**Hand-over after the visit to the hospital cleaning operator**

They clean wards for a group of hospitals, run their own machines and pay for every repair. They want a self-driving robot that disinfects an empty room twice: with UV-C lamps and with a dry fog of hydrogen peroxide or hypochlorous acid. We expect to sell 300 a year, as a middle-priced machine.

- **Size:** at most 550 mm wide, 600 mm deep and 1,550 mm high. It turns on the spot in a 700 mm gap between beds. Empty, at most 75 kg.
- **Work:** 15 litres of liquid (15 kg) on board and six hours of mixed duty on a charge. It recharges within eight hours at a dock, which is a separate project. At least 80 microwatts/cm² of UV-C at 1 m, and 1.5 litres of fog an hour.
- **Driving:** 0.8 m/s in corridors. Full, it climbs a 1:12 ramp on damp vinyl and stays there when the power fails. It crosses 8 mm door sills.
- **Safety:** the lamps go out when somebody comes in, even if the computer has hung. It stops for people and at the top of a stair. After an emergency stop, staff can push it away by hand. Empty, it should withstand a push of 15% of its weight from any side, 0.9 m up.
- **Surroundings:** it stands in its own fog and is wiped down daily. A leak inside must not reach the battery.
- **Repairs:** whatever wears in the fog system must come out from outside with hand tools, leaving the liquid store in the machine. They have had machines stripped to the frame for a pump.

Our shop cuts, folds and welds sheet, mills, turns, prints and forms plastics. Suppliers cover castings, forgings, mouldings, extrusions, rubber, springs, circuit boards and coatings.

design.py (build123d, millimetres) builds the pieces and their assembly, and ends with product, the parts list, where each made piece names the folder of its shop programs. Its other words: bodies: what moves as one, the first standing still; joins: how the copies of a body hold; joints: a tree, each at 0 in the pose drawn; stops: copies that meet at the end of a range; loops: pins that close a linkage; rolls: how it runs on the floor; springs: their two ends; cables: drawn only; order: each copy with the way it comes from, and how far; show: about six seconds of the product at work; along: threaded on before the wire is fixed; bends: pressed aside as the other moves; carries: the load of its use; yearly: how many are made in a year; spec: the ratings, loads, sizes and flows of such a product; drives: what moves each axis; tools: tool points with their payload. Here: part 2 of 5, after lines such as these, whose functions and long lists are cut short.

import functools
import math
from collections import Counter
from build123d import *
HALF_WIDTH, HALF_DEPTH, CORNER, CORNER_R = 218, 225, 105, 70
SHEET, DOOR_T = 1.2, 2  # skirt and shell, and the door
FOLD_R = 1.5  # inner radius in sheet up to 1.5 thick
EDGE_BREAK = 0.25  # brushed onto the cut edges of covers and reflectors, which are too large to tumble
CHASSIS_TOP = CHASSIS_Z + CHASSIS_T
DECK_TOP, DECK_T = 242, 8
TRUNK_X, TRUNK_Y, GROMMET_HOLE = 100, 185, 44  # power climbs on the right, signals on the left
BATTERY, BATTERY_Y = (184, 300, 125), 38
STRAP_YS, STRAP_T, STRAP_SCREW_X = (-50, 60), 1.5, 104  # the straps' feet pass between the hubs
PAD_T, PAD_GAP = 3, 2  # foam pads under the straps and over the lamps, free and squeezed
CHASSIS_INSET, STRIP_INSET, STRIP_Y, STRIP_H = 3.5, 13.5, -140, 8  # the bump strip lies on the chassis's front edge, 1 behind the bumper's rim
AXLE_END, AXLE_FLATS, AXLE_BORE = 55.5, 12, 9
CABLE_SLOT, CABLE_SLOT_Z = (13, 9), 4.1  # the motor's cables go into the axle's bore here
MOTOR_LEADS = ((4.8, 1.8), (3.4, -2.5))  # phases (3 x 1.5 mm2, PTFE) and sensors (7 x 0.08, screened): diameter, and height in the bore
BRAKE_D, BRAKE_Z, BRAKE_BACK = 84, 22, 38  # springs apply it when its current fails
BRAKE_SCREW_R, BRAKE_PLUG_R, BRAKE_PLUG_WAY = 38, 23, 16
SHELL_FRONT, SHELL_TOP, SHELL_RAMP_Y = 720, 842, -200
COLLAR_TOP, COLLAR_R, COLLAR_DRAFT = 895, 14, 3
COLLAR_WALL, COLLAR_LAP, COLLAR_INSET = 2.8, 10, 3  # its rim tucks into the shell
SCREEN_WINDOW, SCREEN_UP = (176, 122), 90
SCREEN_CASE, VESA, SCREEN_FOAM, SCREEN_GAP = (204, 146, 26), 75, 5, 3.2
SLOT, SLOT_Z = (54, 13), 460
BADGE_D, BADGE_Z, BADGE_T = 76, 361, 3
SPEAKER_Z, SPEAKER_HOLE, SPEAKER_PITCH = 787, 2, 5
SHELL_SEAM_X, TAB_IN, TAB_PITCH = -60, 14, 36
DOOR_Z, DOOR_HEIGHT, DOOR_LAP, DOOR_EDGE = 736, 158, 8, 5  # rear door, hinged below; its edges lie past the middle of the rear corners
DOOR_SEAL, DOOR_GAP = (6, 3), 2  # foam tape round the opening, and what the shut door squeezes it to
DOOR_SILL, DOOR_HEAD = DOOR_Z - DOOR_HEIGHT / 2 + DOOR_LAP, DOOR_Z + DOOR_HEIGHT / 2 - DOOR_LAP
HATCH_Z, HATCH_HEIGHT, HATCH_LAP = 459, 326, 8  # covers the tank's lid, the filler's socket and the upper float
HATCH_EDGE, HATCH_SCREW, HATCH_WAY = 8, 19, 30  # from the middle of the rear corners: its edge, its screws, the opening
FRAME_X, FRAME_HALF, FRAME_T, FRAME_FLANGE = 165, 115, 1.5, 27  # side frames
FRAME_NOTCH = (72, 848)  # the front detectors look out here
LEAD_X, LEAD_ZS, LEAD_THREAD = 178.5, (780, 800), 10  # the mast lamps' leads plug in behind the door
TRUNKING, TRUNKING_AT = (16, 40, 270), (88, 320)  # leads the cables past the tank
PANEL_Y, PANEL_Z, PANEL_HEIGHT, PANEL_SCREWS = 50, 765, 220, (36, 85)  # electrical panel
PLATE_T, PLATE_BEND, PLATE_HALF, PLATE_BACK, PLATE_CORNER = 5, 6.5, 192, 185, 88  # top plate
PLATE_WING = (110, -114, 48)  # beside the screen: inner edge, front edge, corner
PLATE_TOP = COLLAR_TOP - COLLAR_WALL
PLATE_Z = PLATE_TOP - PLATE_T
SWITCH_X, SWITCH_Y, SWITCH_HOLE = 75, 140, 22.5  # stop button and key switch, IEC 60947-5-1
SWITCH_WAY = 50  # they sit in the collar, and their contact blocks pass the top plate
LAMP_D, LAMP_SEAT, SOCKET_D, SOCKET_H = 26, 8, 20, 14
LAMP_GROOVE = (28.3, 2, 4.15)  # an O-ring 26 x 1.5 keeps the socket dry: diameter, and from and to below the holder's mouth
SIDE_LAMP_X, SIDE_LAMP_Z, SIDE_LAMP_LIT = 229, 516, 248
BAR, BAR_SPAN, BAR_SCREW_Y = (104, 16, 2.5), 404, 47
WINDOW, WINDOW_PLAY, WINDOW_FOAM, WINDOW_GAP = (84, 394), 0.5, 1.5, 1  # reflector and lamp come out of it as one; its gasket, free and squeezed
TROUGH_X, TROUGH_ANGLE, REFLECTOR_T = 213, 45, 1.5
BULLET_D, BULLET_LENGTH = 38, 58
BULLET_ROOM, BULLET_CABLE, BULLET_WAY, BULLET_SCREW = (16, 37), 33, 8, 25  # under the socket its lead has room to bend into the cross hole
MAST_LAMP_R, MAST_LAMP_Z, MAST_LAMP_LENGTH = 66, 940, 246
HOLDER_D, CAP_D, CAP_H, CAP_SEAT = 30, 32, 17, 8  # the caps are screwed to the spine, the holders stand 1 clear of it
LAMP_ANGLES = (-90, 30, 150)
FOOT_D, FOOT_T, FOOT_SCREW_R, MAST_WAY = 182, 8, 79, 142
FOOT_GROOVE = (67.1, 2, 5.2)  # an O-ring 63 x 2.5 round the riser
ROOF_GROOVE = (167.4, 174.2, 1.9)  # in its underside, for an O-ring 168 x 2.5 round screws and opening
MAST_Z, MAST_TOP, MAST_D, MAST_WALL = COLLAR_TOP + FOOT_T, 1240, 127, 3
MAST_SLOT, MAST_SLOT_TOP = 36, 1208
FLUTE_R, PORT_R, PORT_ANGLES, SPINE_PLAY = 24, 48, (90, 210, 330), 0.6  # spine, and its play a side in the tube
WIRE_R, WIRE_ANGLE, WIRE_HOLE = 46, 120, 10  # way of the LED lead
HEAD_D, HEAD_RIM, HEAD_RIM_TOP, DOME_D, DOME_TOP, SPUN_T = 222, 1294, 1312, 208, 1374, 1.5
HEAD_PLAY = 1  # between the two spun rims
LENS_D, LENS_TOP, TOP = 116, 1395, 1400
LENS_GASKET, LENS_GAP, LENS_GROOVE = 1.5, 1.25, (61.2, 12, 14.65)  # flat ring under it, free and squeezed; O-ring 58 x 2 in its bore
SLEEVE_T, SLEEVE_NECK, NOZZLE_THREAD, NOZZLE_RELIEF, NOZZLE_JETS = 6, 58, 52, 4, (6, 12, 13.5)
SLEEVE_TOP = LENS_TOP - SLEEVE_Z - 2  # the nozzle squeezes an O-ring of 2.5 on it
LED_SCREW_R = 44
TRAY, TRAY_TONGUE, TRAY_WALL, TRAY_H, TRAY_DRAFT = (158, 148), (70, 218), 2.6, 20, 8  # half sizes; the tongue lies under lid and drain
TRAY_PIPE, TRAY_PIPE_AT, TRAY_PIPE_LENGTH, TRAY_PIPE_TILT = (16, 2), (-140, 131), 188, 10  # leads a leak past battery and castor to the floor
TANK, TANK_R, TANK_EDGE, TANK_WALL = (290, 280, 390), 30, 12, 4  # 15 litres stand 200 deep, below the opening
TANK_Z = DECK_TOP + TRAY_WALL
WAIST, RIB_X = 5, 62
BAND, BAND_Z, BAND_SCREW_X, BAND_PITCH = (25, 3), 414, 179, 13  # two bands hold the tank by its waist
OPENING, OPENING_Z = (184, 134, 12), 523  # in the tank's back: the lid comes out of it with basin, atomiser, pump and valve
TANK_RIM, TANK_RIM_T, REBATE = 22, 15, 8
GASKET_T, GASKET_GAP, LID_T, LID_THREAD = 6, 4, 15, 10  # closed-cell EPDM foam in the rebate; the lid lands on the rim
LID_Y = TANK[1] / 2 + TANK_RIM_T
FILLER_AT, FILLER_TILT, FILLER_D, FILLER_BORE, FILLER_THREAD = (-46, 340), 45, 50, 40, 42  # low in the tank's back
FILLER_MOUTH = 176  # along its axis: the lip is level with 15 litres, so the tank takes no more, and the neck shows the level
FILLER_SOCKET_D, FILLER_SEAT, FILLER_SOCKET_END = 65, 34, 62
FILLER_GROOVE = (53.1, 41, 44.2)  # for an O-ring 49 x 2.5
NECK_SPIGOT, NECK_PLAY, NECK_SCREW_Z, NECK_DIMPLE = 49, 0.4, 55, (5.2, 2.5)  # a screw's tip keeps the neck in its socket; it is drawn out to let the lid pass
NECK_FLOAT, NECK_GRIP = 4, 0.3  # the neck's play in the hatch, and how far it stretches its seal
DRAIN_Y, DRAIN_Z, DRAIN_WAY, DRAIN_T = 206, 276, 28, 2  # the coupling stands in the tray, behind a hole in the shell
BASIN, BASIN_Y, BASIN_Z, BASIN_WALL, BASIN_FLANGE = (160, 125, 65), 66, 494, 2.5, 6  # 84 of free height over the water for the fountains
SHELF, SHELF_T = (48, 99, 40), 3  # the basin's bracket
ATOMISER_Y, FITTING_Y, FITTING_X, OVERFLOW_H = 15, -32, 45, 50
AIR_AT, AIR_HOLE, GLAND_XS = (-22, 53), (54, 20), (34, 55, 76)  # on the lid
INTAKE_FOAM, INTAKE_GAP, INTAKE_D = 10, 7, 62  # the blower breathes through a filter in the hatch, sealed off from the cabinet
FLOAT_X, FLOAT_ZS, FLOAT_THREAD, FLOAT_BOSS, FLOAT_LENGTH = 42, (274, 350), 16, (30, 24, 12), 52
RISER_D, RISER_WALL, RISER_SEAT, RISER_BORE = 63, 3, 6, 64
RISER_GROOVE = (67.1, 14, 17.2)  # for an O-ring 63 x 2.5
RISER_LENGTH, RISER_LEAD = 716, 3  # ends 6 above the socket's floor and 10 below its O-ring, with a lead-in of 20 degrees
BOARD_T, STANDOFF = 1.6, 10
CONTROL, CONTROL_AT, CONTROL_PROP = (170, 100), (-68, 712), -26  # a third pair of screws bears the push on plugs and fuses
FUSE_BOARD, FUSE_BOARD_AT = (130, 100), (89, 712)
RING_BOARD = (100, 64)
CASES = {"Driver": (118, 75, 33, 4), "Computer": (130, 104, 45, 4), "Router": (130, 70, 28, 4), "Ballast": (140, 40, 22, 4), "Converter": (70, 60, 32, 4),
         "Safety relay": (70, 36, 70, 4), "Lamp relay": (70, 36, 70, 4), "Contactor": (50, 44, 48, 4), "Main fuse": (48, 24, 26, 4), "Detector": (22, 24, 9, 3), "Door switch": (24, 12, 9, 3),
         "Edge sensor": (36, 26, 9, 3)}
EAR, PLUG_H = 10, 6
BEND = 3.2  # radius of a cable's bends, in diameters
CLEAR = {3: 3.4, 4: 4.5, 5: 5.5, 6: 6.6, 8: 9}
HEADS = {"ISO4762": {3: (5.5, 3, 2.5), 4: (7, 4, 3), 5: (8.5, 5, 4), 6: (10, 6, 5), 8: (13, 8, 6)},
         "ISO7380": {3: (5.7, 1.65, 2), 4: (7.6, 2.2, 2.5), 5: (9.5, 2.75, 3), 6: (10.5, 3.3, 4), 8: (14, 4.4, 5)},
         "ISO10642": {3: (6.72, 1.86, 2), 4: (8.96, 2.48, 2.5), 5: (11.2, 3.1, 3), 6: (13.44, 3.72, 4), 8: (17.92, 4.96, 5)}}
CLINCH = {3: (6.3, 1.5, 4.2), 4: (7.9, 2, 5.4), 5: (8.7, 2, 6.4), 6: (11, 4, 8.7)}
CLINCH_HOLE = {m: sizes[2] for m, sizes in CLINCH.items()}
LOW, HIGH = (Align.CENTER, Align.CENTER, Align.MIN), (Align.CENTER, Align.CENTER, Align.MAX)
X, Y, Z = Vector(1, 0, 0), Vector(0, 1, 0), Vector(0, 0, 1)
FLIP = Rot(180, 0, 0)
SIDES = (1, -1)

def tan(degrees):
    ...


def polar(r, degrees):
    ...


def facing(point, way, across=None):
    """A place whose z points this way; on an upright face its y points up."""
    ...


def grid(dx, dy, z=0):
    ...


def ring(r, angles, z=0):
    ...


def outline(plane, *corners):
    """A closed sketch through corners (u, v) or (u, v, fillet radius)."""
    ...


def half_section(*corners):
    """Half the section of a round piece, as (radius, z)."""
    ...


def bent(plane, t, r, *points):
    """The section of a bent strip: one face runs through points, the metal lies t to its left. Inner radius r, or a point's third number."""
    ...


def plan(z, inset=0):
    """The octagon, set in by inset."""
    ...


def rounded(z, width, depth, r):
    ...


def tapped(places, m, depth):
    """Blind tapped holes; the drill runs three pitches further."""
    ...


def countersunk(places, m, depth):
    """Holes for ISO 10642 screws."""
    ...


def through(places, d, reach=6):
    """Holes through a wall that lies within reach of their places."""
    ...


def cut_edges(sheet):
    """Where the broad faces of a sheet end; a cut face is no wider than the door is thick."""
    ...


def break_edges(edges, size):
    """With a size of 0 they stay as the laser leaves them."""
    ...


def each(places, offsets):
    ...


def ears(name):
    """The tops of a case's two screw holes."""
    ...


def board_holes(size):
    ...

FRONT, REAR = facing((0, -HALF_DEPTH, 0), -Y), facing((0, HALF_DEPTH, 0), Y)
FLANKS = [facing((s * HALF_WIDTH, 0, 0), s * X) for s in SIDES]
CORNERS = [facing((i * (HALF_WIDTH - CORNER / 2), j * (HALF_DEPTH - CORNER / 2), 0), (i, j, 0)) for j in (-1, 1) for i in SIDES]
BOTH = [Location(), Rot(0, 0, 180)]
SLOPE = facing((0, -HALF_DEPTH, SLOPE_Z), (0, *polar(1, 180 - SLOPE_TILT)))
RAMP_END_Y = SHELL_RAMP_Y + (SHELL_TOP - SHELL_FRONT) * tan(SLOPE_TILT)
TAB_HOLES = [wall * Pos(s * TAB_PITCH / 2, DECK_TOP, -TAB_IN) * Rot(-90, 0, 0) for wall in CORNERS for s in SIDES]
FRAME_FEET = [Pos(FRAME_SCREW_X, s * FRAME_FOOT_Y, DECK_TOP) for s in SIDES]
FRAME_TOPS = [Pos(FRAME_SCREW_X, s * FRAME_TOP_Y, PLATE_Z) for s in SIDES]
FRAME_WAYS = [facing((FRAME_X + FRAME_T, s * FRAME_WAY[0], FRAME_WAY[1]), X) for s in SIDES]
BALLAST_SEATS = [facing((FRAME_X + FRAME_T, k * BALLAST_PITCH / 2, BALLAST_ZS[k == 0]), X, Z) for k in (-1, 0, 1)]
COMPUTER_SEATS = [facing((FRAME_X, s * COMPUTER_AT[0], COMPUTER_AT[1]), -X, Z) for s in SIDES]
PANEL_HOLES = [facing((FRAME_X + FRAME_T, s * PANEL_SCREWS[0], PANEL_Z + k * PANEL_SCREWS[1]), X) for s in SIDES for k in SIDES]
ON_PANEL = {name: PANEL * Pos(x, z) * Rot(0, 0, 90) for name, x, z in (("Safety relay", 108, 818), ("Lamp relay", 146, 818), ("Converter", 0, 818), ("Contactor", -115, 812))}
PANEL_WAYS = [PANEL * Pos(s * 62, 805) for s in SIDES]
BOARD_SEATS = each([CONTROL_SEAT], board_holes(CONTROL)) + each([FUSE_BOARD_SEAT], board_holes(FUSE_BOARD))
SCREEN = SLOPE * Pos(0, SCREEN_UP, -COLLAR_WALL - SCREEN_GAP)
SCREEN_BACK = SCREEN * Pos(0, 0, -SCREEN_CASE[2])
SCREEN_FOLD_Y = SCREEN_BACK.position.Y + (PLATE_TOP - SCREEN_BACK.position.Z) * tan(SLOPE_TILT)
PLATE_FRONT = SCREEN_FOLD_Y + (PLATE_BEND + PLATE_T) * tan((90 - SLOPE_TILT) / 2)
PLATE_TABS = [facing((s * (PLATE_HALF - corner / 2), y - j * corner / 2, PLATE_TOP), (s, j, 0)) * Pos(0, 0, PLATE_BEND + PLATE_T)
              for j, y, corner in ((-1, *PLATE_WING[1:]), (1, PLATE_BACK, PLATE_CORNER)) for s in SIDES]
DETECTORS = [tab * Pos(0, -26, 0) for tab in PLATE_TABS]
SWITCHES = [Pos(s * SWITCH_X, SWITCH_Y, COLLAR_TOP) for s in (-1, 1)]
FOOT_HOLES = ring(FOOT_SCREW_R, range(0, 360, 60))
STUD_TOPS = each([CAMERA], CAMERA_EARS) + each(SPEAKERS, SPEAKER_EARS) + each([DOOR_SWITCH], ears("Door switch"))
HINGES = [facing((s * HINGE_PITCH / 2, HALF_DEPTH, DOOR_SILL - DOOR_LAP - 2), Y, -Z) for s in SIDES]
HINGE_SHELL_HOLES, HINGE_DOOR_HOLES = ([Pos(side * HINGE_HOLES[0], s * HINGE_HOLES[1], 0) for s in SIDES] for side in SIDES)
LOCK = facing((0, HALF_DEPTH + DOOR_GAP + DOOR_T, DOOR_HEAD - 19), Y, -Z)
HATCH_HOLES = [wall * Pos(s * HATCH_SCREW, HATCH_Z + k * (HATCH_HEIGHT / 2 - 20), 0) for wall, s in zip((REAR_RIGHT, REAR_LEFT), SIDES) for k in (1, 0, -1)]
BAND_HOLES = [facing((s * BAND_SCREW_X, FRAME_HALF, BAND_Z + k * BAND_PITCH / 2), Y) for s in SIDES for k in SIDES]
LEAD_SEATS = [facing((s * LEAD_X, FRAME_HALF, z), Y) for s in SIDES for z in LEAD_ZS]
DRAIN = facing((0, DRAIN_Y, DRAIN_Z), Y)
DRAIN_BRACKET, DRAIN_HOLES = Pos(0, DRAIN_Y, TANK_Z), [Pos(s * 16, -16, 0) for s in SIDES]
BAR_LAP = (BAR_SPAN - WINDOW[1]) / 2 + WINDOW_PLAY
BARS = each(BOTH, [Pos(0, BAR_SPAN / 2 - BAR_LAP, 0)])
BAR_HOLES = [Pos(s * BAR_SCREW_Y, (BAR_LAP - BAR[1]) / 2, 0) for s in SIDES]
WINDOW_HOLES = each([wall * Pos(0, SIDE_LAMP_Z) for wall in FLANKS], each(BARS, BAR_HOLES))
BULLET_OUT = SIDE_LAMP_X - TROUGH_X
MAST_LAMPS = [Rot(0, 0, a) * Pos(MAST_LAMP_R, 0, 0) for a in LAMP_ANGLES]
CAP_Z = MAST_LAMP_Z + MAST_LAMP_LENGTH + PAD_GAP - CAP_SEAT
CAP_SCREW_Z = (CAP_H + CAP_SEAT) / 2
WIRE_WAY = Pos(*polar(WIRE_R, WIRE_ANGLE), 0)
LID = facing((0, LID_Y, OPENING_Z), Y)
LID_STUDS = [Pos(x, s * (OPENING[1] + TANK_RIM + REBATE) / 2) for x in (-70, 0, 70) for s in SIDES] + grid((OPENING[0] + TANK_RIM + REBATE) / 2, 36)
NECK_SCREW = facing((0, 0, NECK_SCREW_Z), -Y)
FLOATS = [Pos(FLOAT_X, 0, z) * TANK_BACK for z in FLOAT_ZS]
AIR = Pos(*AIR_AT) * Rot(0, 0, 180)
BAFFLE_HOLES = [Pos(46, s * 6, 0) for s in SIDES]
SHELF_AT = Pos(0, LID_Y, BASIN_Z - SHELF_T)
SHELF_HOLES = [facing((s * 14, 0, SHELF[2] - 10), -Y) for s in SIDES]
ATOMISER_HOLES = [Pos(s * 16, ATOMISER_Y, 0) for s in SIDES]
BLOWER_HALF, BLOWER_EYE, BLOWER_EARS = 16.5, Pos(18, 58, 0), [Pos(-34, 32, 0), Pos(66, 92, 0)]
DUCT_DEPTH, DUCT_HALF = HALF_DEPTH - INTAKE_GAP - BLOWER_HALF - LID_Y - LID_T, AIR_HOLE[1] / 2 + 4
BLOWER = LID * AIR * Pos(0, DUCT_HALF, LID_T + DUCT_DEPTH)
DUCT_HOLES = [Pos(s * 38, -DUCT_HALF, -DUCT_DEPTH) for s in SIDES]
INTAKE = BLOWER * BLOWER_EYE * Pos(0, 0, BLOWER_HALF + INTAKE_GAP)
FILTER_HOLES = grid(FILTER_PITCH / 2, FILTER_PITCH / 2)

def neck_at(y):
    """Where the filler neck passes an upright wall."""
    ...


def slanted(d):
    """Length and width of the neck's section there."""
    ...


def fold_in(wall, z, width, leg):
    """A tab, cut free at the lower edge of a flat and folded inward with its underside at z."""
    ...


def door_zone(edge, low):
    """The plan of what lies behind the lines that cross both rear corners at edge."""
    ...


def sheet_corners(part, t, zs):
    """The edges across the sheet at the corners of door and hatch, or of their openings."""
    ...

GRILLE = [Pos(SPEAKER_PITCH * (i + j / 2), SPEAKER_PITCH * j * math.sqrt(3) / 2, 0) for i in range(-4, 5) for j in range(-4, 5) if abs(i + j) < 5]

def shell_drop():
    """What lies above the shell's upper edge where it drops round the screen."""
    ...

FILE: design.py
def make_shell(edge_break=EDGE_BREAK):
    hatch = [HATCH_Z + s * (HATCH_HEIGHT / 2 - HATCH_LAP) for s in (-1, 1)]
    with BuildPart() as shell:
        extrude(plan(DECK_TOP), SHELL_TOP - DECK_TOP)
        extrude(plan(0, SHEET), COLLAR_TOP, mode=Mode.SUBTRACT)
        add(shell_drop(), mode=Mode.SUBTRACT)
        for edge, low, high in ((DOOR_LAP - DOOR_EDGE, DOOR_SILL, DOOR_HEAD), (HATCH_WAY, *hatch)):
            extrude(door_zone(edge, low), high - low, mode=Mode.SUBTRACT)
        fillet(sheet_corners(shell, SHEET, (DOOR_SILL, DOOR_HEAD, *hatch)), 6)
        for wall in CORNERS:
            fold_in(wall, DECK_TOP, TAB_PITCH + 20, TAB_IN + 8)
        with BuildSketch(Plane(FRONT * Pos(0, SLOT_Z, 0))):
            SlotOverall(*SLOT)
        extrude(amount=-5, mode=Mode.SUBTRACT)
        through([DRAIN], DRAIN_WAY, 20)
        break_edges(cut_edges(shell), edge_break)
        with Locations(REAR * Pos(-SHELL_SEAM_X, 0, 0)):  # welded and ground flush
            Box(0.2, 2 * COLLAR_TOP, 10, mode=Mode.SUBTRACT)
        through(TAB_HOLES, CLINCH_HOLE[4])
        with BuildSketch(*[Plane(wall) for wall in FLANKS]):
            with Locations((0, SIDE_LAMP_Z)):
                Rectangle(WINDOW[0], WINDOW[1])
            with Locations(*each([Pos(0, SPEAKER_Z)], GRILLE)):
                Circle(SPEAKER_HOLE / 2)
        extrude(amount=-5, mode=Mode.SUBTRACT)
        through([FRONT * Pos(0, BADGE_Z, 0)], CLEAR[8])
        through(STUD_TOPS, 3)
        through(WINDOW_HOLES, CLINCH_HOLE[3])
        through(each(HINGES, HINGE_SHELL_HOLES) + HATCH_HOLES, CLINCH_HOLE[4])
    return shell.part


def rear_cover(z, height, edge, gap=0, t=DOOR_T):
    """A sheet that lies gap off the shell's back and round both its rear corners."""
    zs = (z - height / 2, z + height / 2)
    with BuildPart() as cover:
        extrude(plan(zs[0], -gap - t), height)
        extrude(plan(0, -gap), COLLAR_TOP, mode=Mode.SUBTRACT)
        extrude(door_zone(edge, 0), COLLAR_TOP, mode=Mode.INTERSECT)
        fillet(sheet_corners(cover, t, zs), 8)
    return cover.part


def make_door(edge_break=EDGE_BREAK):
    with BuildPart() as door:
        add(rear_cover(DOOR_Z, DOOR_HEIGHT, -DOOR_EDGE, DOOR_GAP))
        break_edges(cut_edges(door), edge_break)
        through(each(HINGES, HINGE_DOOR_HOLES), CLINCH_HOLE[4])
        with BuildSketch(Plane(LOCK)):  # cam lock: 19 with two flats
            Circle(9.6)
            Rectangle(20, 16.2, mode=Mode.INTERSECT)
        extrude(amount=5, both=True, mode=Mode.SUBTRACT)
    return door.part


def make_hatch(edge_break=EDGE_BREAK):
    with BuildPart() as hatch:
        add(rear_cover(HATCH_Z, HATCH_HEIGHT, HATCH_EDGE))
        break_edges(cut_edges(hatch), edge_break)
        through(HATCH_HOLES, CLEAR[4])
        through([INTAKE], INTAKE_D)
        through(each([INTAKE], FILTER_HOLES), CLINCH_HOLE[4])
        with BuildSketch(Plane(neck_at(HALF_DEPTH + DOOR_T / 2))):
            SlotOverall(*slanted(FILLER_D + 2 * NECK_FLOAT), rotation=90)
        extrude(amount=5, both=True, mode=Mode.SUBTRACT)
    return hatch.part


@functools.cache
def collar_form(inset):
    """The collar's outside (inset 0) or its mould. Each wall leans in from where it meets the shell."""
    low, high, back = SHELL_FRONT - COLLAR_LAP, SHELL_TOP - COLLAR_LAP, inset + COLLAR_INSET
    walls = [((0, -HALF_DEPTH, low), -90), ((0, HALF_DEPTH, high), 90)]
    for s in SIDES:
        walls += [((s * HALF_WIDTH, 0, high), 90 - 90 * s), ((s * HALF_WIDTH, HALF_DEPTH - CORNER, high), 90 - 45 * s),
                  ((s * (HALF_WIDTH - CORNER + HALF_DEPTH + SHELL_RAMP_Y), SHELL_RAMP_Y, low), -90 + (45 - COLLAR_DRAFT) * s)]
    with BuildPart() as form:
        with Locations((0, 0, COLLAR_TOP - inset)):
            Box(3 * HALF_WIDTH, 3 * HALF_DEPTH, COLLAR_TOP - inset - low + 5, align=HIGH)
        for point, angle in walls:
            out = Vector(*polar(1, angle), tan(COLLAR_DRAFT)).normalized()
            split(bisect_by=Plane(Vector(point) - out * back, z_dir=-out))
        fillet([e for e in form.edges() if e.bounding_box().size.Z > 50], CORNER_R - back)
        split(bisect_by=Plane(SLOPE).offset(-inset), keep=Keep.BOTTOM)
        fillet([e for e in form.edges() if e.bounding_box().min.Z > SHELL_FRONT], COLLAR_R - inset)
    return form.part


COLLAR_HOLES = {CLEAR[5]: each(FOOT_HOLES, [Pos(0, 0, COLLAR_TOP)]), SWITCH_HOLE: SWITCHES, MAST_WAY: [Pos(0, 0, COLLAR_TOP)]}


def make_collar():
    low, high = SHELL_FRONT - COLLAR_LAP, SHELL_TOP - COLLAR_LAP
    with BuildPart() as collar:
        add(collar_form(0))
        add(collar_form(COLLAR_WALL), mode=Mode.SUBTRACT)
        extrude(outline(Plane.YZ, (-300, 0), (300, 0), (300, high), (RAMP_END_Y, high), (SHELL_RAMP_Y, low), (-300, low)), 300, both=True, mode=Mode.SUBTRACT)
        extrude(Plane(SCREEN) * rounded(0, *SCREEN_WINDOW, 3.5), 10, mode=Mode.SUBTRACT)
        for d, places in COLLAR_HOLES.items():
            through(places, d, 10)
    return collar.part


def make_frame():
    x, tip, bend = FRAME_X, FRAME_X + FRAME_FLANGE, FRAME_T + FOLD_R + 1.5
    with BuildPart() as frame:
        extrude(bent(Plane.XZ, FRAME_T, FOLD_R, (tip, PLATE_Z), (x, PLATE_Z), (x, DECK_TOP), (tip, DECK_TOP)), FRAME_HALF - bend, both=True)
        extrude(bent(Plane.XY.offset(DECK_TOP + bend), FRAME_T, FOLD_R, (tip - 4, FRAME_HALF), (x, FRAME_HALF), (x, -FRAME_HALF), (tip - 4, -FRAME_HALF)), PLATE_Z - DECK_TOP - 2 * bend)
        y, z = FRAME_NOTCH
        for s in SIDES:
            extrude(outline(Plane.YZ, (s * y, z, 5), (s * 2 * y, z), (s * 2 * y, COLLAR_TOP), (s * y, COLLAR_TOP)), tip + 1, mode=Mode.SUBTRACT)
        through(FRAME_FEET, CLEAR[6])
        through(FRAME_TOPS, CLINCH_HOLE[5])
        through(FRAME_WAYS, GROMMET_HOLE)
        through(PANEL_HOLES, CLEAR[4])
        through(each(BALLAST_SEATS, ears("Ballast")) + each(COMPUTER_SEATS, ears("Computer")), CLINCH_HOLE[4])
        through(each(BOTH, BAND_HOLES), CLINCH_HOLE[5])
        through(each(BOTH, LEAD_SEATS), LEAD_THREAD + 0.2)
    return frame.part


def make_panel():
    back, tip = PANEL_Y + FRAME_T, PANEL_SCREWS[0] - 9
    with BuildPart() as panel:
        extrude(bent(Plane.XY.offset(PANEL_Z), FRAME_T, FOLD_R, (FRAME_X, tip), (FRAME_X, back), (-FRAME_X, back), (-FRAME_X, tip)), PANEL_HEIGHT / 2, both=True)
        through(PANEL_HOLES[:2] + each(BOTH[1:], PANEL_HOLES[2:]), CLINCH_HOLE[4])
        through([seat * ear for name, seat in ON_PANEL.items() for ear in ears(name)], CLINCH_HOLE[4])
        through(BOARD_SEATS, 4.2)
        through(PANEL_WAYS, GROMMET_HOLE)
    return panel.part


TOP_SINKS = each(each(BOTH, FRAME_TOPS), [Pos(0, 0, PLATE_T)])  # the collar covers these screws


def make_top_plate():
    w, back, c, t = PLATE_HALF, PLATE_BACK, PLATE_CORNER, PLATE_T
    inner, front, cut = PLATE_WING
    half = [(inner, PLATE_FRONT, 6), (inner, front, 6), (w - cut, front, 6), (w, front + cut, 6), (w, back - c, 6), (w - c, back, 6)]
    lip = (SCREEN_BACK * Pos(0, -VESA / 2 - 12, 0)).position
    with BuildPart() as plate:
        extrude(outline(Plane.XY.offset(PLATE_Z), *half, *[(-x, y, r) for x, y, r in half[::-1]]), t)
        extrude(bent(Plane.YZ, t, PLATE_BEND, (PLATE_FRONT + 1, PLATE_TOP), (SCREEN_FOLD_Y, PLATE_TOP), (lip.Y, lip.Z)), VESA / 2 + 15, both=True)
        for tab in PLATE_TABS:
            extrude(bent(Plane(tab * Rot(0, 90, 0)), t, PLATE_BEND, (PLATE_BEND + t + 1, 0), (0, 0), (0, -40)), 24, both=True)
        through(each([SCREEN_BACK], grid(VESA / 2, VESA / 2)), CLEAR[4])  # VESA 75
        through(each(DETECTORS, ears("Detector")), 3, 2 + t)
        for d, places in COLLAR_HOLES.items():
            through(places, {CLEAR[5]: CLINCH_HOLE[5], SWITCH_HOLE: SWITCH_WAY}.get(d, d), 10)
        countersunk(TOP_SINKS, 5, t)
    return plate.part


def make_screen_gasket():
    with BuildPart() as gasket:
        extrude(rounded(0, SCREEN_CASE[0] - 6, SCREEN_CASE[1] - 4, 5), SCREEN_FOAM)
        extrude(rounded(0, SCREEN_WINDOW[0] + 2, SCREEN_WINDOW[1] + 2, 4), SCREEN_FOAM, mode=Mode.SUBTRACT)
    return gasket.part


def make_slot_window():
    with BuildPart() as window:
        extrude(rounded(0, SLOT[0] + 8, SLOT[1] + 8, 3), 1.5)
    return window.part


def make_badge():  # M8 stem
    r, t = BADGE_D / 2, BADGE_T
    with BuildPart() as badge:
        revolve(half_section((0, -12), (3.2, -12), (4, -11.2), (4, 0), (r, 0), (r, 1), (r - 4, t, 3), (r - 8, t, 3), (r - 12, t / 2, 3), (r - 28, t, 40), (0, t)), Axis.Z)
    return badge.part


# ---------------------------------------------------------------- lamps
WINDOW_FACE = HALF_WIDTH + WINDOW_GAP - TROUGH_X
TROUGH_DEPTH = WINDOW_FACE + REFLECTOR_T
TROUGH_RIM = WINDOW[0] / 2 - 1
TROUGH_HALF = TROUGH_RIM - TROUGH_DEPTH / tan(TROUGH_ANGLE)


def make_reflector(edge_break=EDGE_BREAK):
    """Its flanges lie on the shell's outside."""
    half = [(BAR[0] / 2, TROUGH_DEPTH), (TROUGH_RIM, TROUGH_DEPTH), (TROUGH_HALF, 0)]
    with BuildPart() as reflector:
        extrude(bent(Plane.XZ, REFLECTOR_T, FOLD_R, *half, *[(-x, z) for x, z in half[::-1]]), WINDOW[1] / 2 - WINDOW_PLAY, both=True)
        sides = reflector.edges().filter_by(Axis.Y).group_by(Axis.X)
        break_edges(sides[0] + sides[-1], edge_break)  # the end bars cover its ends
        through(each(BARS, BAR_HOLES), CLEAR[3], TROUGH_DEPTH)
        through([Pos(0, s * (SIDE_LAMP_LIT / 2 + BULLET_SCREW)) for s in SIDES], CLEAR[4])
        through([Pos(0, -SIDE_LAMP_LIT / 2 - BULLET_CABLE)], BULLET_WAY)
    return reflector.part


def make_window_gasket():
    with BuildPart() as gasket:
        extrude(rounded(0, BAR[0], BAR_SPAN, 1), WINDOW_FOAM)
        extrude(rounded(0, WINDOW[0] + 1, WINDOW[1], 1), WINDOW_FOAM, mode=Mode.SUBTRACT)
        through(each(BARS, BAR_HOLES), CLEAR[3])
    return gasket.part


def make_bar():
    """Closes the trough's end and clamps it on the shell; its lip laps over the window's edge."""
    w, top = BAR[0] / 2, TROUGH_DEPTH + BAR[2]
    half = [(w, top), (w, TROUGH_DEPTH), (TROUGH_RIM - 0.2, TROUGH_DEPTH, FOLD_R + REFLECTOR_T), (TROUGH_HALF - 0.2, 0, FOLD_R)]
    with BuildPart() as bar:
        extrude(outline(Plane.XZ, *half, *[(-x, *rest) for x, *rest in half[::-1]]), BAR[1] - BAR_LAP, dir=-Y)
        extrude(outline(Plane.XZ, (w, top), (w, WINDOW_FACE), (-w, WINDOW_FACE), (-w, top)), BAR_LAP, dir=Y)
        countersunk(each(BAR_HOLES, [Pos(0, 0, top)]), 3, top)
    return bar.part


def lamp_groove(mouth, way):
    """The corners of the O-ring's groove in a holder's bore, from the lamp's seat toward the mouth."""
    bore, (d, near, far) = LAMP_D / 2 + 0.15, LAMP_GROOVE
    return [(r, mouth + way * depth) for r, depth in ((bore, far), (d / 2, far), (d / 2, near), (bore, near))]


BULLET_TAP, BULLET_OUTLET = (facing((-BULLET_OUT, 0, z), -X) for z in (BULLET_SCREW, BULLET_CABLE))


def make_bullet():
    """Holds each end of a side lamp. z runs from its mouth to its tip, x points away from the reflector."""
    r, bore, socket, floor, (room, end) = BULLET_D / 2, LAMP_D / 2 + 0.15, SOCKET_D / 2 + 0.05, LAMP_SEAT + SOCKET_H, BULLET_ROOM
    with BuildPart() as bullet:
        revolve(half_section((bore + 0.5, 0), (r - 1, 0), (r, 1), (r, 10), (r - 1, 11), (r - 1, 38, 40), (6, BULLET_LENGTH, 6), (0, BULLET_LENGTH),
                             (0, end), (room / 2, end), (room / 2, floor), (socket, floor), (socket, LAMP_SEAT), (bore, LAMP_SEAT), *lamp_groove(0, 1), (bore, 0.5)), Axis.Z)
        split(bisect_by=Plane.YZ.offset(-BULLET_OUT))
        through([BULLET_OUTLET], BULLET_WAY, BULLET_OUT - 4)
        through([BULLET_TAP], 4, BULLET_OUT - 4)
    return bullet.part


HOLDER_H = MAST_LAMP_Z + LAMP_SEAT - MAST_Z


def make_lamp_holder():  # hollow M12 x 1 stem, set with thread sealant
    r, bore, socket, seat = HOLDER_D / 2, LAMP_D / 2 + 0.15, SOCKET_D / 2 + 0.05, HOLDER_H - LAMP_SEAT
    with BuildPart() as holder:
        revolve(half_section((3.5, -FOOT_T), (5.3, -FOOT_T), (6, 0.7 - FOOT_T), (6, -2), (5.2, -2), (5.2, 0), (r - 1, 0), (r - 1, HOLDER_H - 11), (r, HOLDER_H - 10), (r, HOLDER_H - 0.5), (r - 0.5, HOLDER_H),
                             (bore + 0.5, HOLDER_H), (bore, HOLDER_H - 0.5), *lamp_groove(HOLDER_H, -1)[::-1], (bore, seat), (socket, seat), (socket, seat - SOCKET_H), (3.5, seat - SOCKET_H)), Axis.Z)
    return holder.part


def make_lamp_cap():
    r, bore = CAP_D / 2, LAMP_D / 2 + 0.15
    with BuildPart() as cap:
        revolve(half_section((bore + 0.5, 0), (r, 0), (r, CAP_H - 1), (r - 1, CAP_H), (0, CAP_H), (0, CAP_SEAT), (bore, CAP_SEAT), (bore, 0.5)), Axis.Z)
        through([facing((0, 0, CAP_SCREW_Z), X)], CLEAR[3], r)
        with Locations(facing((8, 0, CAP_SCREW_Z), X)):
            Cylinder(3, r, align=LOW, mode=Mode.SUBTRACT)
    return cap.part


# ---------------------------------------------------------------- mast and head
MAST_LENGTH = MAST_TOP - MAST_Z
FLUTE_FLOOR = MAST_LAMP_R - CAP_D / 2
SPINE_TAPS = [facing((*polar(FLUTE_FLOOR + 1, a), CAP_Z + CAP_SCREW_Z - MAST_Z), (*polar(1, a), 0)) for a in LAMP_ANGLES]


def make_mast_foot():
    r, bore = FOOT_D / 2, RISER_BORE / 2
    with BuildPart() as foot:
        revolve(half_section((bore, 0), (r, 0), (r, FOOT_T - 2), (r - 2, FOOT_T), (bore + 1, FOOT_T), (bore, FOOT_T - 1)), Axis.Z)
        add(make_ring(RISER_D, *FOOT_GROOVE), mode=Mode.SUBTRACT)
        add(make_ring(*ROOF_GROOVE[:2], 0, ROOF_GROOVE[2]), mode=Mode.SUBTRACT)
        through(FOOT_HOLES + ring(PORT_R, PORT_ANGLES), CLEAR[5], FOOT_T)
        through(MAST_LAMPS, 12, FOOT_T)
        through([WIRE_WAY], WIRE_HOLE, FOOT_T)
    return foot.part


def spine_section():
    """A core round the riser, three flutes that reflect the lamps, and three screw ports."""
    reach, centre, core = MAST_D / 2 - MAST_WALL - SPINE_PLAY, FLUTE_FLOOR + FLUTE_R, RISER_D / 2 + 1.5
    with BuildSketch() as section:
        Circle(core + 2.5)
        with Locations(*ring(centre, LAMP_ANGLES)):
            Circle(FLUTE_R + 2.5)
        with Locations(*ring(PORT_R, PORT_ANGLES)):
            Circle(5.5)
        for angles, width in ((LAMP_ANGLES, 6), (PORT_ANGLES, 3)):
            with Locations(*[Rot(0, 0, a) for a in angles]):
                Rectangle(centre, width, align=(Align.MIN, Align.CENTER))
        Circle(reach, mode=Mode.INTERSECT)
        Circle(core, mode=Mode.SUBTRACT)
        with Locations(*ring(centre, LAMP_ANGLES)):
            Circle(FLUTE_R, mode=Mode.SUBTRACT)
        with Locations(*ring(PORT_R, PORT_ANGLES)):
            Circle(2.1, mode=Mode.SUBTRACT)
    return section.sketch


def make_spine():
    with BuildPart() as spine:
        extrude(spine_section(), MAST_LENGTH)
        tapped(each(ring(PORT_R, PORT_ANGLES), [FLIP, Pos(0, 0, MAST_LENGTH)]), 5, 14)
        tapped(SPINE_TAPS, 3, 10)
    return spine.part


def make_mast_tube():
    with BuildPart() as tube:
        Cylinder(MAST_D / 2, MAST_LENGTH, align=LOW)
        Hole(MAST_D / 2 - MAST_WALL)
        with BuildSketch(*[Plane(facing((0, 0, 0), (*polar(1, a), 0))) for a in LAMP_ANGLES]):
            RectangleRounded(MAST_SLOT, 2 * (MAST_SLOT_TOP - MAST_Z), 6)
        extrude(amount=MAST_D, mode=Mode.SUBTRACT)
    return tube.part

# The outer faces of the two spun shells, as (radius, height, inner radius of the bend)
BOWL_LINE = [(RISER_D / 2 + 1, 0), (MAST_D / 2, 0, 1), (MAST_D / 2, 21, 30), (HEAD_D / 2 - SPUN_T - HEAD_PLAY, HEAD_RIM - MAST_TOP, 4), (HEAD_D / 2 - SPUN_T - HEAD_PLAY, HEAD_RIM_TOP - MAST_TOP - 5)]
DOME_LINE = [(SLEEVE_NECK / 2 + 0.5, 0), (68, 0, 30), (DOME_D / 2, 25, 42), (DOME_D / 2, DOME_TOP - HEAD_RIM_TOP, 2), (HEAD_D / 2, DOME_TOP - HEAD_RIM_TOP, 1.5), (HEAD_D / 2, DOME_TOP - HEAD_RIM - 2)]
LED_HOLES = ring(LED_SCREW_R, LAMP_ANGLES)


def make_bowl():
    with BuildPart() as bowl:
        revolve(bent(Plane.XZ, SPUN_T, 0, *BOWL_LINE), Axis.Z)
        through(ring(PORT_R, PORT_ANGLES), CLEAR[5])
        through([WIRE_WAY], WIRE_HOLE)
    return bowl.part


def make_dome():
    """Drawn as it is spun: crown down, at z = 0."""
    with BuildPart() as dome:
        revolve(bent(Plane.XZ, SPUN_T, 0, *DOME_LINE), Axis.Z)
        through(each([FLIP], LED_HOLES), CLEAR[3])
        through([FLIP * WIRE_WAY], 14)
    return dome.part


def make_sleeve():  # cemented on the 63 pipe (ISO 1452); carries dome and nozzle; M52 x 2
    neck, thread, r = SLEEVE_NECK / 2, NOZZLE_THREAD / 2, RISER_D / 2 + 0.05
    with BuildPart() as sleeve:
        revolve(half_section((r, -4), (r, -29), (r + 1, -30), (38, -30), (38, 0), (56, 0), (56, SLEEVE_T), (neck, SLEEVE_T), (neck, SLEEVE_TOP - 0.5), (neck - 0.5, SLEEVE_TOP), (thread, SLEEVE_TOP), (thread, -4)), Axis.Z)
        countersunk(ring(PORT_R, PORT_ANGLES, SLEEVE_T), 5, SLEEVE_T)
        through(LED_HOLES, 3, SLEEVE_T)
        through([WIRE_WAY], 14, SLEEVE_T)
    return sleeve.part


def make_lens():
    r, h, bore = LENS_D / 2, LENS_TOP - DOME_TOP - LENS_GAP, SLEEVE_NECK / 2 + 0.2
    with BuildPart() as lens:
        revolve(half_section((r - 5, 0), (r, 0), (r, h, 17), (bore, h), (bore, 8.5), (bore + 0.5, 8), (r - 5, 8)), Axis.Z)
        add(make_ring(SLEEVE_NECK, *LENS_GROOVE), mode=Mode.SUBTRACT)
    return lens.part


def make_nozzle():  # M52 x 2; a pin spanner takes it by its jets
    r, h = NOZZLE_THREAD / 2, TOP - LENS_TOP
    with BuildPart() as nozzle:
        revolve(half_section((0, h), (20, h, 30), (36, 1.5), (36, 0), (r - 1.5, 0), (r - 1.5, -NOZZLE_RELIEF), (r, -NOZZLE_RELIEF), (r, -18.5), (r - 1.5, -20), (21, -20), (21, -1), (0, -1)), Axis.Z)
        through(ring(NOZZLE_JETS[2], range(0, 360, 360 // NOZZLE_JETS[0])), NOZZLE_JETS[1])
    return nozzle.part


def make_ring_board():
    with BuildPart() as board:
        Cylinder(RING_BOARD[0] / 2, BOARD_T, align=LOW)
        Hole(RING_BOARD[1] / 2)
        through(LED_HOLES, 3.2)
    return board.part


def bare_board(size):
    with BuildPart() as board:
        Box(*size, BOARD_T, align=LOW)
        through(board_holes(size), 3.2)
    return board.part


def make_control_board():
    return bare_board(CONTROL)


def make_fuse_board():
    return bare_board(FUSE_BOARD)


# ---------------------------------------------------------------- mist system
@functools.cache
def tank_form(inset):
    """Waists and ribs keep the flats from warping. The upper waist leaves the back flat; the floor's ribs die out in the middle, so that it drains as one."""
    w, d, h = TANK
    with BuildPart() as form:
        extrude(rounded(inset, w - 2 * inset, d - 2 * inset, TANK_R - inset), h - 2 * inset)
        fillet(form.edges().group_by(Axis.Z)[0] + form.edges().group_by(Axis.Z)[-1], TANK_EDGE - inset)
        for z, width, back in ((BAND_Z - TANK_Z, BAND[0] + 4, 0), (OPENING_Z - TANK_Z, 12, WAIST + 1)):
            half, deep = width / 2 + inset * tan(22.5), inset + WAIST
            with BuildPart(mode=Mode.SUBTRACT):
                with Locations((0, 0, z)):
                    Box(2 * w, 2 * d, 2 * (half + WAIST + 1))
                core = Pos(0, back / 2) * rounded(z, w - 2 * deep, d - 2 * deep + back, TANK_R - deep)
                extrude(core, half, both=True, mode=Mode.SUBTRACT)
                for s in SIDES:
                    extrude(Pos(0, 0, s * half) * core, s * (WAIST + 2), taper=-45, mode=Mode.SUBTRACT)
        for x in (RIB_X, -RIB_X):
            extrude(outline(Plane.XZ, (x - 18, h - inset + 1), (x, h - inset - 4), (x + 18, h - inset + 1)), d, both=True, mode=Mode.SUBTRACT)
            for s in SIDES:
                extrude(outline(Plane.XZ, (x - 30, inset - 7), (x, inset - 1), (x + 30, inset - 7)), d / 2 + 5, dir=(0, s * d / 2, 5), mode=Mode.SUBTRACT)
    return form.part


TANK_OPENING, TANK_DRAIN = (facing((0, TANK[1] / 2, z - TANK_Z), Y) for z in (OPENING_Z, DRAIN_Z))
TANK_FILLER, *TANK_FLOATS = each([Pos(0, 0, -TANK_Z)], [neck_at(TANK[1] / 2), *FLOATS])
TANK_VENT = RISER_D + 3


def round_opening(z, by=0):
    """The tank's opening, grown by so much."""
    return rounded(z, OPENING[0] + 2 * by, OPENING[1] + 2 * by, OPENING[2] + by)


def make_tank():
    with BuildPart() as tank:
        add(tank_form(0))
        add(tank_form(TANK_WALL), mode=Mode.SUBTRACT)
        extrude(TANK_OPENING * round_opening(0), -10, mode=Mode.SUBTRACT)
        with BuildSketch(Plane(TANK_FILLER)):
            SlotOverall(*slanted(FILLER_BORE), rotation=90)
        extrude(amount=-10, mode=Mode.SUBTRACT)
        through([Pos(0, 0, TANK[2])], TANK_VENT)
        through(TANK_FLOATS, FLOAT_BOSS[1])
        through([TANK_DRAIN], 12)
    return tank.part


def make_tank_rim():  # welded round the opening
    with BuildPart() as rim:
        extrude(round_opening(0, TANK_RIM), -TANK_RIM_T)
        extrude(round_opening(0), -TANK_RIM_T, mode=Mode.SUBTRACT)
        extrude(round_opening(0, REBATE), -GASKET_GAP, mode=Mode.SUBTRACT)
        through(LID_STUDS, 5, TANK_RIM_T)
    return rim.part


def make_band():  # its slants keep the tank from sliding sideways
    y, end = TANK[1] / 2 - WAIST + PAD_GAP, FRAME_X + FRAME_FLANGE - 4
    half = [(TANK[0] / 2 - 19, y), (TANK[0] / 2 - 19 + y - FRAME_HALF, FRAME_HALF), (end, FRAME_HALF)]
    with BuildPart() as band:
        extrude(bent(Plane.XY.offset(BAND_Z), BAND[1], BAND[1], *[(-u, v) for u, v in half[::-1]], *half), BAND[0] / 2, both=True)
        through(BAND_HOLES, CLEAR[5])
    return band.part


@functools.cache
def tray_form(inset):
    """The drip tray's outside (inset 0) or its mould; the floor lies at z = 0."""
    side = inset * tan(45 - TRAY_DRAFT / 2)
    (w, d), (tongue, end) = ((x - side, y - side) for x, y in (TRAY, TRAY_TONGUE))
    half = [(w, -d, 20 - side), (w, d, 20 - side), (tongue, d, 14 + side), (tongue, end, 14 - side)]
    with BuildPart() as form:
        extrude(outline(Plane.XY.offset(inset), *half, *[(-x, y, r) for x, y, r in half[::-1]]), TRAY_H + 5 - inset, taper=-TRAY_DRAFT)
        fillet(form.edges().group_by(Axis.Z)[0], 8 - inset)
    return form.part


TRAY_HOLES = {TRAY_PIPE[0] - 2 * TRAY_PIPE[1]: [Pos(*TRAY_PIPE_AT)], CLEAR[4]: each([Pos(0, DRAIN_Y)], DRAIN_HOLES)}


def make_tray():
    with BuildPart() as tray:
        add(tray_form(0))
        add(tray_form(TRAY_WALL), mode=Mode.SUBTRACT)
        split(bisect_by=Plane.XY.offset(TRAY_H), keep=Keep.BOTTOM)
        for diameter, places in TRAY_HOLES.items():
            through(places, diameter)
    return tray.part


def make_tray_pipe():  # its mitre is welded under the tray
    d, wall = TRAY_PIPE
    with BuildPart() as pipe:
        add(make_ring(d - 2 * wall, d, -d, TRAY_PIPE_LENGTH))
        split(bisect_by=Plane(Rot(TRAY_PIPE_TILT, 0, 0)))
    return pipe.part


def make_gasket():
    with BuildPart() as gasket:
        extrude(round_opening(0, REBATE - 0.5), GASKET_T)
        extrude(round_opening(0, 0.5), GASKET_T, mode=Mode.SUBTRACT)
    return gasket.part


# The screws' holes are blind, so that no fog passes them; the glands are set with PTFE tape
LID_SCREWS = each([AIR], [hole * FLIP for hole in BAFFLE_HOLES]) + each([LID.inverse() * SHELF_AT], SHELF_HOLES) + each([LID.inverse() * BLOWER], DUCT_HOLES)
LID_GLANDS = [Pos(x, AIR_AT[1], LID_T) for x in GLAND_XS]


def make_lid():
    with BuildPart() as lid:
        extrude(round_opening(0, TANK_RIM), LID_T)
        extrude(AIR * rounded(0, *AIR_HOLE, 6), LID_T, mode=Mode.SUBTRACT)
        through(LID_GLANDS, 12, LID_T)
        through(LID_STUDS, CLEAR[5], LID_T)
        tapped(LID_SCREWS, 4, LID_THREAD)
    return lid.part


def make_riser_socket():  # spin welded on the tank; the 63 pipe (ISO 1452) slides in its O-ring
    r, (d, low, high) = RISER_BORE / 2, RISER_GROOVE
    bore = [(radius, RISER_SEAT + h) for radius, h in ((r, 0), (r, low), (d / 2, low), (d / 2, high), (r, high), (r, 22), (r + 3, 26))]
    with BuildPart() as socket:
        revolve(half_section(*bore, (40, RISER_SEAT + 26), (40, 0), (RISER_D / 2 + 1.4, 0), (RISER_D / 2 + 1.4, -5), (RISER_D / 2 + 0.4, -6), (27, -6), (27, RISER_SEAT)), Axis.Z)
    return socket.part


def make_riser():
    r = RISER_D / 2
    with BuildPart() as riser:
        revolve(half_section((r - RISER_WALL, 0), (r - RISER_LEAD * tan(20), 0), (r, RISER_LEAD), (r, RISER_LENGTH), (r - RISER_WALL, RISER_LENGTH)), Axis.Z)
    return riser.part


def make_float_boss():  # spin welded on the tank; M16 x 1.5
    (d, spigot, h), thread = FLOAT_BOSS, FLOAT_THREAD / 2
    with BuildPart() as boss:
        revolve(half_section((thread, -TANK_WALL), (spigot / 2 - 0.6, -TANK_WALL), (spigot / 2 - 0.1, 0.5 - TANK_WALL), (spigot / 2 - 0.1, 0), (d / 2, 0), (d / 2, h), (thread, h)), Axis.Z)
    return boss.part


@functools.cache
def basin_form(inset):
    """The basin's cup: its outside (inset 0) or its mould."""
    w, d, h = BASIN
    with BuildPart() as form:
        extrude(rounded(h, w - 2 * inset, d - 2 * inset, 24 - inset), inset - h, taper=4)
        fillet(form.edges().group_by(Axis.Z)[0], 10 - inset)
    return form.part


BASIN_HOLES = {CLEAR[4]: ATOMISER_HOLES, 10.2: [Pos(-FITTING_X, FITTING_Y), Pos(0, FITTING_Y)], 20: [Pos(FITTING_X, FITTING_Y)]}


def make_basin():
    w, d, h = BASIN
    with BuildPart() as basin:
        add(basin_form(0))
        extrude(rounded(h, w + 2 * BASIN_FLANGE, d + 2 * BASIN_FLANGE, 24 + BASIN_FLANGE), -BASIN_WALL)
        add(basin_form(BASIN_WALL), mode=Mode.SUBTRACT)
        for diameter, places in BASIN_HOLES.items():
            through(places, diameter)
    return basin.part


def make_basin_bracket():  # the atomiser's screws clamp the basin on it
    width, reach, height = SHELF
    with BuildPart() as bracket:
        extrude(bent(Plane.YZ, SHELF_T, SHELF_T, (-reach, 0), (0, 0), (0, height)), width / 2, both=True)
        through(SHELF_HOLES + each([Pos(0, BASIN_Y - LID_Y)], ATOMISER_HOLES), CLEAR[4])
    return bracket.part


def make_overflow():  # spin welded in the basin's floor; sets the depth over the discs
    with BuildPart() as pipe:
        revolve(half_section((7, -8), (9.4, -8), (9.9, -7.5), (9.9, 0), (13, 0), (13, 3), (10, 3), (10, OVERFLOW_H), (7, OVERFLOW_H)), Axis.Z)
    return pipe.part


def make_barb():  # spin welded; for hose of 8 bore
    with BuildPart() as barb:
        revolve(half_section((2.75, -18), (3.8, -18), (4.3, -16), (4.3, -TANK_WALL), (5.4, -TANK_WALL), (5.9, 0.5 - TANK_WALL), (5.9, 0), (11, 0), (11, 3), (4, 3), (4, 14), (4.8, 14), (3.8, 21), (2.75, 21)), Axis.Z)
    return barb.part


def make_baffle():  # spreads the blown air over the basin and keeps splashes from the blower
    x = AIR_HOLE[0] / 2 + 6
    with BuildPart() as baffle:
        extrude(bent(Plane.XZ, 1.5, FOLD_R, (x + 21, 0), (x, 0), (x, -24), (-x, -24)), AIR_HOLE[1] / 2 + 2, both=True)
        through(BAFFLE_HOLES, CLEAR[4])
    return baffle.part


def make_duct():
    """Turns the air from the blower's mouth into the lid; the back plate carries the blower by its two lugs."""
    end, hole = -2 * DUCT_HALF, Pos(0, -DUCT_HALF)
    with BuildPart() as duct:
        extrude(hole * rounded(-DUCT_DEPTH, 88, 2 * DUCT_HALF, 3), 4)
        extrude(outline(Plane.YZ, (end, -DUCT_DEPTH), (0, -DUCT_DEPTH), (10, -BLOWER_HALF - 5), (10, BLOWER_HALF + 3.3), (end, BLOWER_HALF + 3.3)), 32, both=True)
        extrude(outline(Plane.XY.offset(-BLOWER_HALF), (-42, 12), (-32, -4), (32, -4), (75, 84, 8), (70, 102, 6), (50, 98, 8), (-42, 42, 6)), -5)
        Box(58.6, 10, 2 * BLOWER_HALF + 0.3, align=(Align.CENTER, Align.MIN, Align.CENTER), mode=Mode.SUBTRACT)
        Box(AIR_HOLE[0], AIR_HOLE[1] + 4, 2 * BLOWER_HALF - 4, align=(Align.CENTER, Align.MAX, Align.CENTER), mode=Mode.SUBTRACT)
        extrude(hole * rounded(0, *AIR_HOLE, 6), -DUCT_DEPTH, mode=Mode.SUBTRACT)
        through(DUCT_HOLES, CLEAR[4])
        through(BLOWER_EARS, CLEAR[4], DUCT_DEPTH)
    return duct.part


def make_drain_bracket():
    height = DRAIN_Z - TANK_Z
    with BuildPart() as bracket:
        extrude(bent(Plane.YZ, DRAIN_T, DRAIN_T, (-24, 0), (0, 0), (0, height + 16)), 24, both=True)
        through(DRAIN_HOLES, CLEAR[4])
        through([facing((0, 0, height), Y)], 16.2)
    return bracket.part


def make_filler_socket():  # its mitre is welded on the tank
    r, bore, seat, end, (d, low, high) = FILLER_SOCKET_D / 2, FILLER_BORE / 2, (NECK_SPIGOT + NECK_PLAY) / 2, FILLER_SOCKET_END, FILLER_GROOVE
    with BuildPart() as socket:
        revolve(half_section((bore, -2 * r), (r, -2 * r), (r, end), (seat + 1, end), (seat, end - 1), (seat, high), (d / 2, high), (d / 2, low), (seat, low), (seat, FILLER_SEAT), (bore, FILLER_SEAT)), Axis.Z)
        split(bisect_by=Plane(Rot(FILLER_TILT, 0, 0)))
        through([NECK_SCREW * Pos(0, 0, r)], 5, r - bore)
    return socket.part


def make_filler_neck():  # M42 x 2
    r, bore, spigot, thread, shoulder = FILLER_D / 2, FILLER_BORE / 2, NECK_SPIGOT / 2, FILLER_THREAD / 2, FILLER_SOCKET_END + 2
    with BuildPart() as neck:
        revolve(half_section((bore, FILLER_SEAT), (spigot - 1, FILLER_SEAT), (spigot, FILLER_SEAT + 3), (spigot, shoulder), (r, shoulder + 1), (r, FILLER_MOUTH),
                             (thread, FILLER_MOUTH), (thread, FILLER_MOUTH - 20), (bore, FILLER_MOUTH - 20)), Axis.Z)
        through([NECK_SCREW * Pos(0, 0, spigot)], *NECK_DIMPLE)
    return neck.part


def make_neck_seal():  # stuck behind the hatch; it gives as the neck stands
    with BuildPart() as seal:
        with BuildSketch():
            SlotOverall(*slanted(FILLER_D + 2 * NECK_FLOAT + 14), rotation=90)
            Ellipse(FILLER_D / 2 - NECK_GRIP, slanted(FILLER_D)[0] / 2 - NECK_GRIP, mode=Mode.SUBTRACT)
        extrude(amount=2)
    return seal.part


def make_filler_cap():  # M42 x 2, knurled
    r = FILLER_THREAD / 2
    with BuildPart() as cap:
        revolve(half_section((0, 14), (26, 14), (27.5, 12.5), (27.5, 0), (r - 1.5, 0), (r - 1.5, -4), (r, -4), (r, -13.5), (r - 1.5, -15), (15, -15), (15, 8), (0, 8)), Axis.Z)
    return cap.part


# ---------------------------------------------------------------- standard parts
def hexagon(z, across):
    with BuildSketch(Plane.XY.offset(z)) as sketch:
        RegularPolygon(across / 2, 6, major_radius=False)
    return sketch.sketch


def make_ring(bore, outside, low, high):
    with BuildPart() as part:
        revolve(half_section((bore / 2, low), (outside / 2, low), (outside / 2, high), (bore / 2, high)), Axis.Z)
    return part.part


def make_screw(standard, m, length):
    head, height, key = HEADS[standard][m]
    shank = [(0, -length), (0.4 * m, -length), (m / 2, 0.1 * m - length)]
    top, rest = {"ISO4762": (height, [(m / 2, 0), (head / 2, 0), (head / 2, 0.9 * height), (0.45 * head, height)]),
                 "ISO7380": (height, [(m / 2, 0), (head / 2, 0), (head / 2, 0.15 * height), (0.36 * head, 0.75 * height, m / 2), (0.22 * head, height)]),
                 "ISO10642": (0, [(m / 2, -height), (head / 2, 0)])}[standard]
    with BuildPart() as screw:
        revolve(half_section(*shank, *rest, (0, top)), Axis.Z)
        extrude(hexagon(top, key), -0.55 * height, mode=Mode.SUBTRACT)
    return screw.part


def make_nut(m, across, height, collar=0):
    with BuildPart() as nut:
        extrude(hexagon(0, across), height)
        if collar:
            Cylinder(0.47 * across, height + collar, align=LOW)
        Hole(m / 2)
    return nut.part


def make_clinch_nut(m):
    body, height, shank = CLINCH[m]
    with BuildPart() as nut:
        revolve(half_section((m / 2, -0.9), (shank / 2, -0.9), (shank / 2, 0), (body / 2, 0), (body / 2, height), (m / 2, height)), Axis.Z)
    return nut.part


def make_rod(d, low, high):
    with BuildPart() as rod:
        revolve(half_section((0, low), (d / 2, low), (d / 2, high), (0, high)), Axis.Z)
    return rod.part


def make_o_ring(bore, cord):
    with BuildPart() as seal:
        Torus((bore + cord) / 2, cord / 2)
    return seal.part


def make_gland():
    with BuildPart() as gland:
        revolve(half_section((0, -8), (6, -8), (6, 5.5), (8.35, 5.5), (8.35, 17), (6, 22), (0, 22)), Axis.Z)
        extrude(hexagon(0, 15), 3.5)
        Hole(2.6)
    return gland.part


@functools.cache
def standard_part(name):
    """A standard part from its designation."""
    kind, size = name.split()
    a, *b = (float(v) for v in size.lstrip("M").split("x"))
    if kind in HEADS:
        return make_screw(kind, a, *b)
    return {"ISO4032": lambda: make_nut(a, *{3: (5.5, 2.4), 5: (8, 4.7), 8: (13, 6.8)}[a]), "ISO10511": lambda: make_nut(a, *{4: (7, 3.2), 6: (10, 5.2)}[a], 1.8),
            "ISO7089": lambda: make_ring(*{5: (5.3, 10, 0, 1), 6: (6.4, 12, 0, 1.6)}[a]), "NYLON": lambda: make_ring(3.2, 7, 0, 0.5), "CLINCH": lambda: make_clinch_nut(a),
            "STANDOFF": lambda: make_ring(3, 4.2, 0, *b), "STUD": lambda: make_rod(a, 0, *b), "ROD": lambda: make_rod(a, -b[0], 0), "MAGNET": lambda: make_rod(a, 0, *b),
            "ORING": lambda: make_o_ring(a, *b), "ISO4035": lambda: make_nut(a, 13, 4), "GLAND": make_gland}[kind]()


def on_top(name, *spots):
    return [Pos(x, y, CASES[name][2]) for x, y in spots]


# Each unit's keyed plugs: where they sit, z pointing along the cable
PLUGS = {"Driver": [facing((x, CASES["Driver"][1] / 2, z), Y) for z in (16, 27) for x in (-45, -15, 15, 45)],
         "Computer": on_top("Computer", *[(x, y) for x in (-45, -15, 15, 45) for y in (-25, 20)]), "Router": on_top("Router", (0, 0)),
         "Ballast": on_top("Ballast", (55, 0), (25, 0), (-55, 0)), "Converter": on_top("Converter", (-20, 0), (20, -15), (20, 15)),
         "Safety relay": on_top("Safety relay", *[(x, y) for y in (9, -9) for x in (-25, -8, 8, 25)]) + [facing((-20, 18, 58), Y)], "Lamp relay": on_top("Lamp relay", (-25, 0), (0, 0), (25, 0)),
         "Contactor": on_top("Contactor", (-12, 0), (15, 0)),
         "Main fuse": on_top("Main fuse", (-12, 0), (12, 0)), "Detector": [facing((x, -CASES["Detector"][1] / 2, 4.5), -Y) for x in (-6, 6)], "Door switch": on_top("Door switch", (0, 0)),
         "Battery": [facing((60, 112, BATTERY[2] + 11), X), facing((0, 132, BATTERY[2] + 11), Y), facing((30, 132, BATTERY[2] + 11), Y), facing((-60, 112, BATTERY[2] + 11), -X)],
         "Scanner": [facing((0, 0, -11), -Z)], "Sonar": [facing((x, 0, -18), -Z, Y) for x in (-4.5, 4.5)], "Camera": [Pos(0, 0, 24)], "Speaker": [facing((0, 15, 15.5), Y)],
         "Screen case": [facing((x, y, -SCREEN_CASE[2]), -Z) for x in (-80, 80) for y in (-40, 0)], "Contact block": [facing((0, y, -32), -Z) for y in (0, -12)],
         "Atomiser": [Pos(-55, 22, 26)], "Valve": [facing((0, 13, -22), Y)], "Pump": [facing((0, 17, -18), Y)], "Blower": [BLOWER_EYE * facing((46, 0, 0), X)], "Float": [Pos(0, 0, 7)],
         "Drop sensor": [Pos(0, y, 14) for y in (-4.5, 4.5)], "Bump strip": [Pos(-175, STRIP_Y - 5, CHASSIS_TOP + 6)],
         "Charge socket": [facing((0, 0, -14), -Z)], "Edge sensor": [facing((0, y, 0), -Z) for y in (-4.5, 4.5)], "Brake": [Pos(0, BRAKE_PLUG_R, BRAKE_BACK)]}


def plugs(name):
    with Locations(*PLUGS[name]):
        Box(9, 7, 2 * PLUG_H)
        with Locations((0, 3.5, 0)):
            Box(3, 1.6, PLUG_H, align=LOW)


def make_case(name, fins=0):
    length, width, height, m = CASES[name]
    with BuildPart() as case:
        extrude(rounded(0, length + 2 * EAR, width, 2), 2)
        extrude(rounded(0, length, width, 2), height)
        if fins:
            with Locations(*[Pos(0, s * width / 2, height * (k + 1.5) / (fins + 2)) for s in SIDES[name == "Driver":] for k in range(fins)]):
                Box(length, 8, 2, mode=Mode.SUBTRACT)
        plugs(name)
        through(ears(name), CLEAR[m], 3)
    return case.part


def make_battery():
    with BuildPart() as battery:
        extrude(rounded(0, *BATTERY[:2], 8), BATTERY[2])
        chamfer(battery.edges().group_by(Axis.Z)[-1], 2)
        with Locations(*[(0, y - BATTERY_Y + s * 18, BATTERY[2]) for y in STRAP_YS for s in SIDES]):  # ribs that the straps lie between
            Box(150, 5, 5, align=LOW)
        with Locations((0, 112, BATTERY[2])):  # management board
            Box(120, 40, 20, align=LOW)
        plugs("Battery")
    return battery.part


def make_strap_pad():
    with BuildPart() as pad:
        Box(BATTERY[0] - 20, 25, PAD_T)
    return pad.part


def make_trunking():
    with BuildPart() as trunking:
        Box(*TRUNKING, align=LOW)
        Box(TRUNKING[0] - 2, TRUNKING[1] - 2, TRUNKING[2], align=LOW, mode=Mode.SUBTRACT)
    return trunking.part


def make_potting():
    """Fills the axle's slot round the motor's cables."""
    with BuildPart() as potting:
        with BuildSketch(Plane(facing((6, 0, CABLE_SLOT_Z), X))):
            SlotOverall(*CABLE_SLOT, rotation=90)
        extrude(amount=3.5)
        for d, y in MOTOR_LEADS:
            with Locations(facing((BEND * d, y, 1 + BEND * d), Y)):
                Torus(BEND * d, d / 2, mode=Mode.SUBTRACT)
    return potting.part


def make_axle_bush():
    """Cast round the cables where they leave the axle."""
    with BuildPart() as bush:
        Cylinder(AXLE_BORE / 2, 12, align=HIGH)
        for d, y in MOTOR_LEADS:
            through([Pos(0, y)], d - 0.2, 12)
    return bush.part
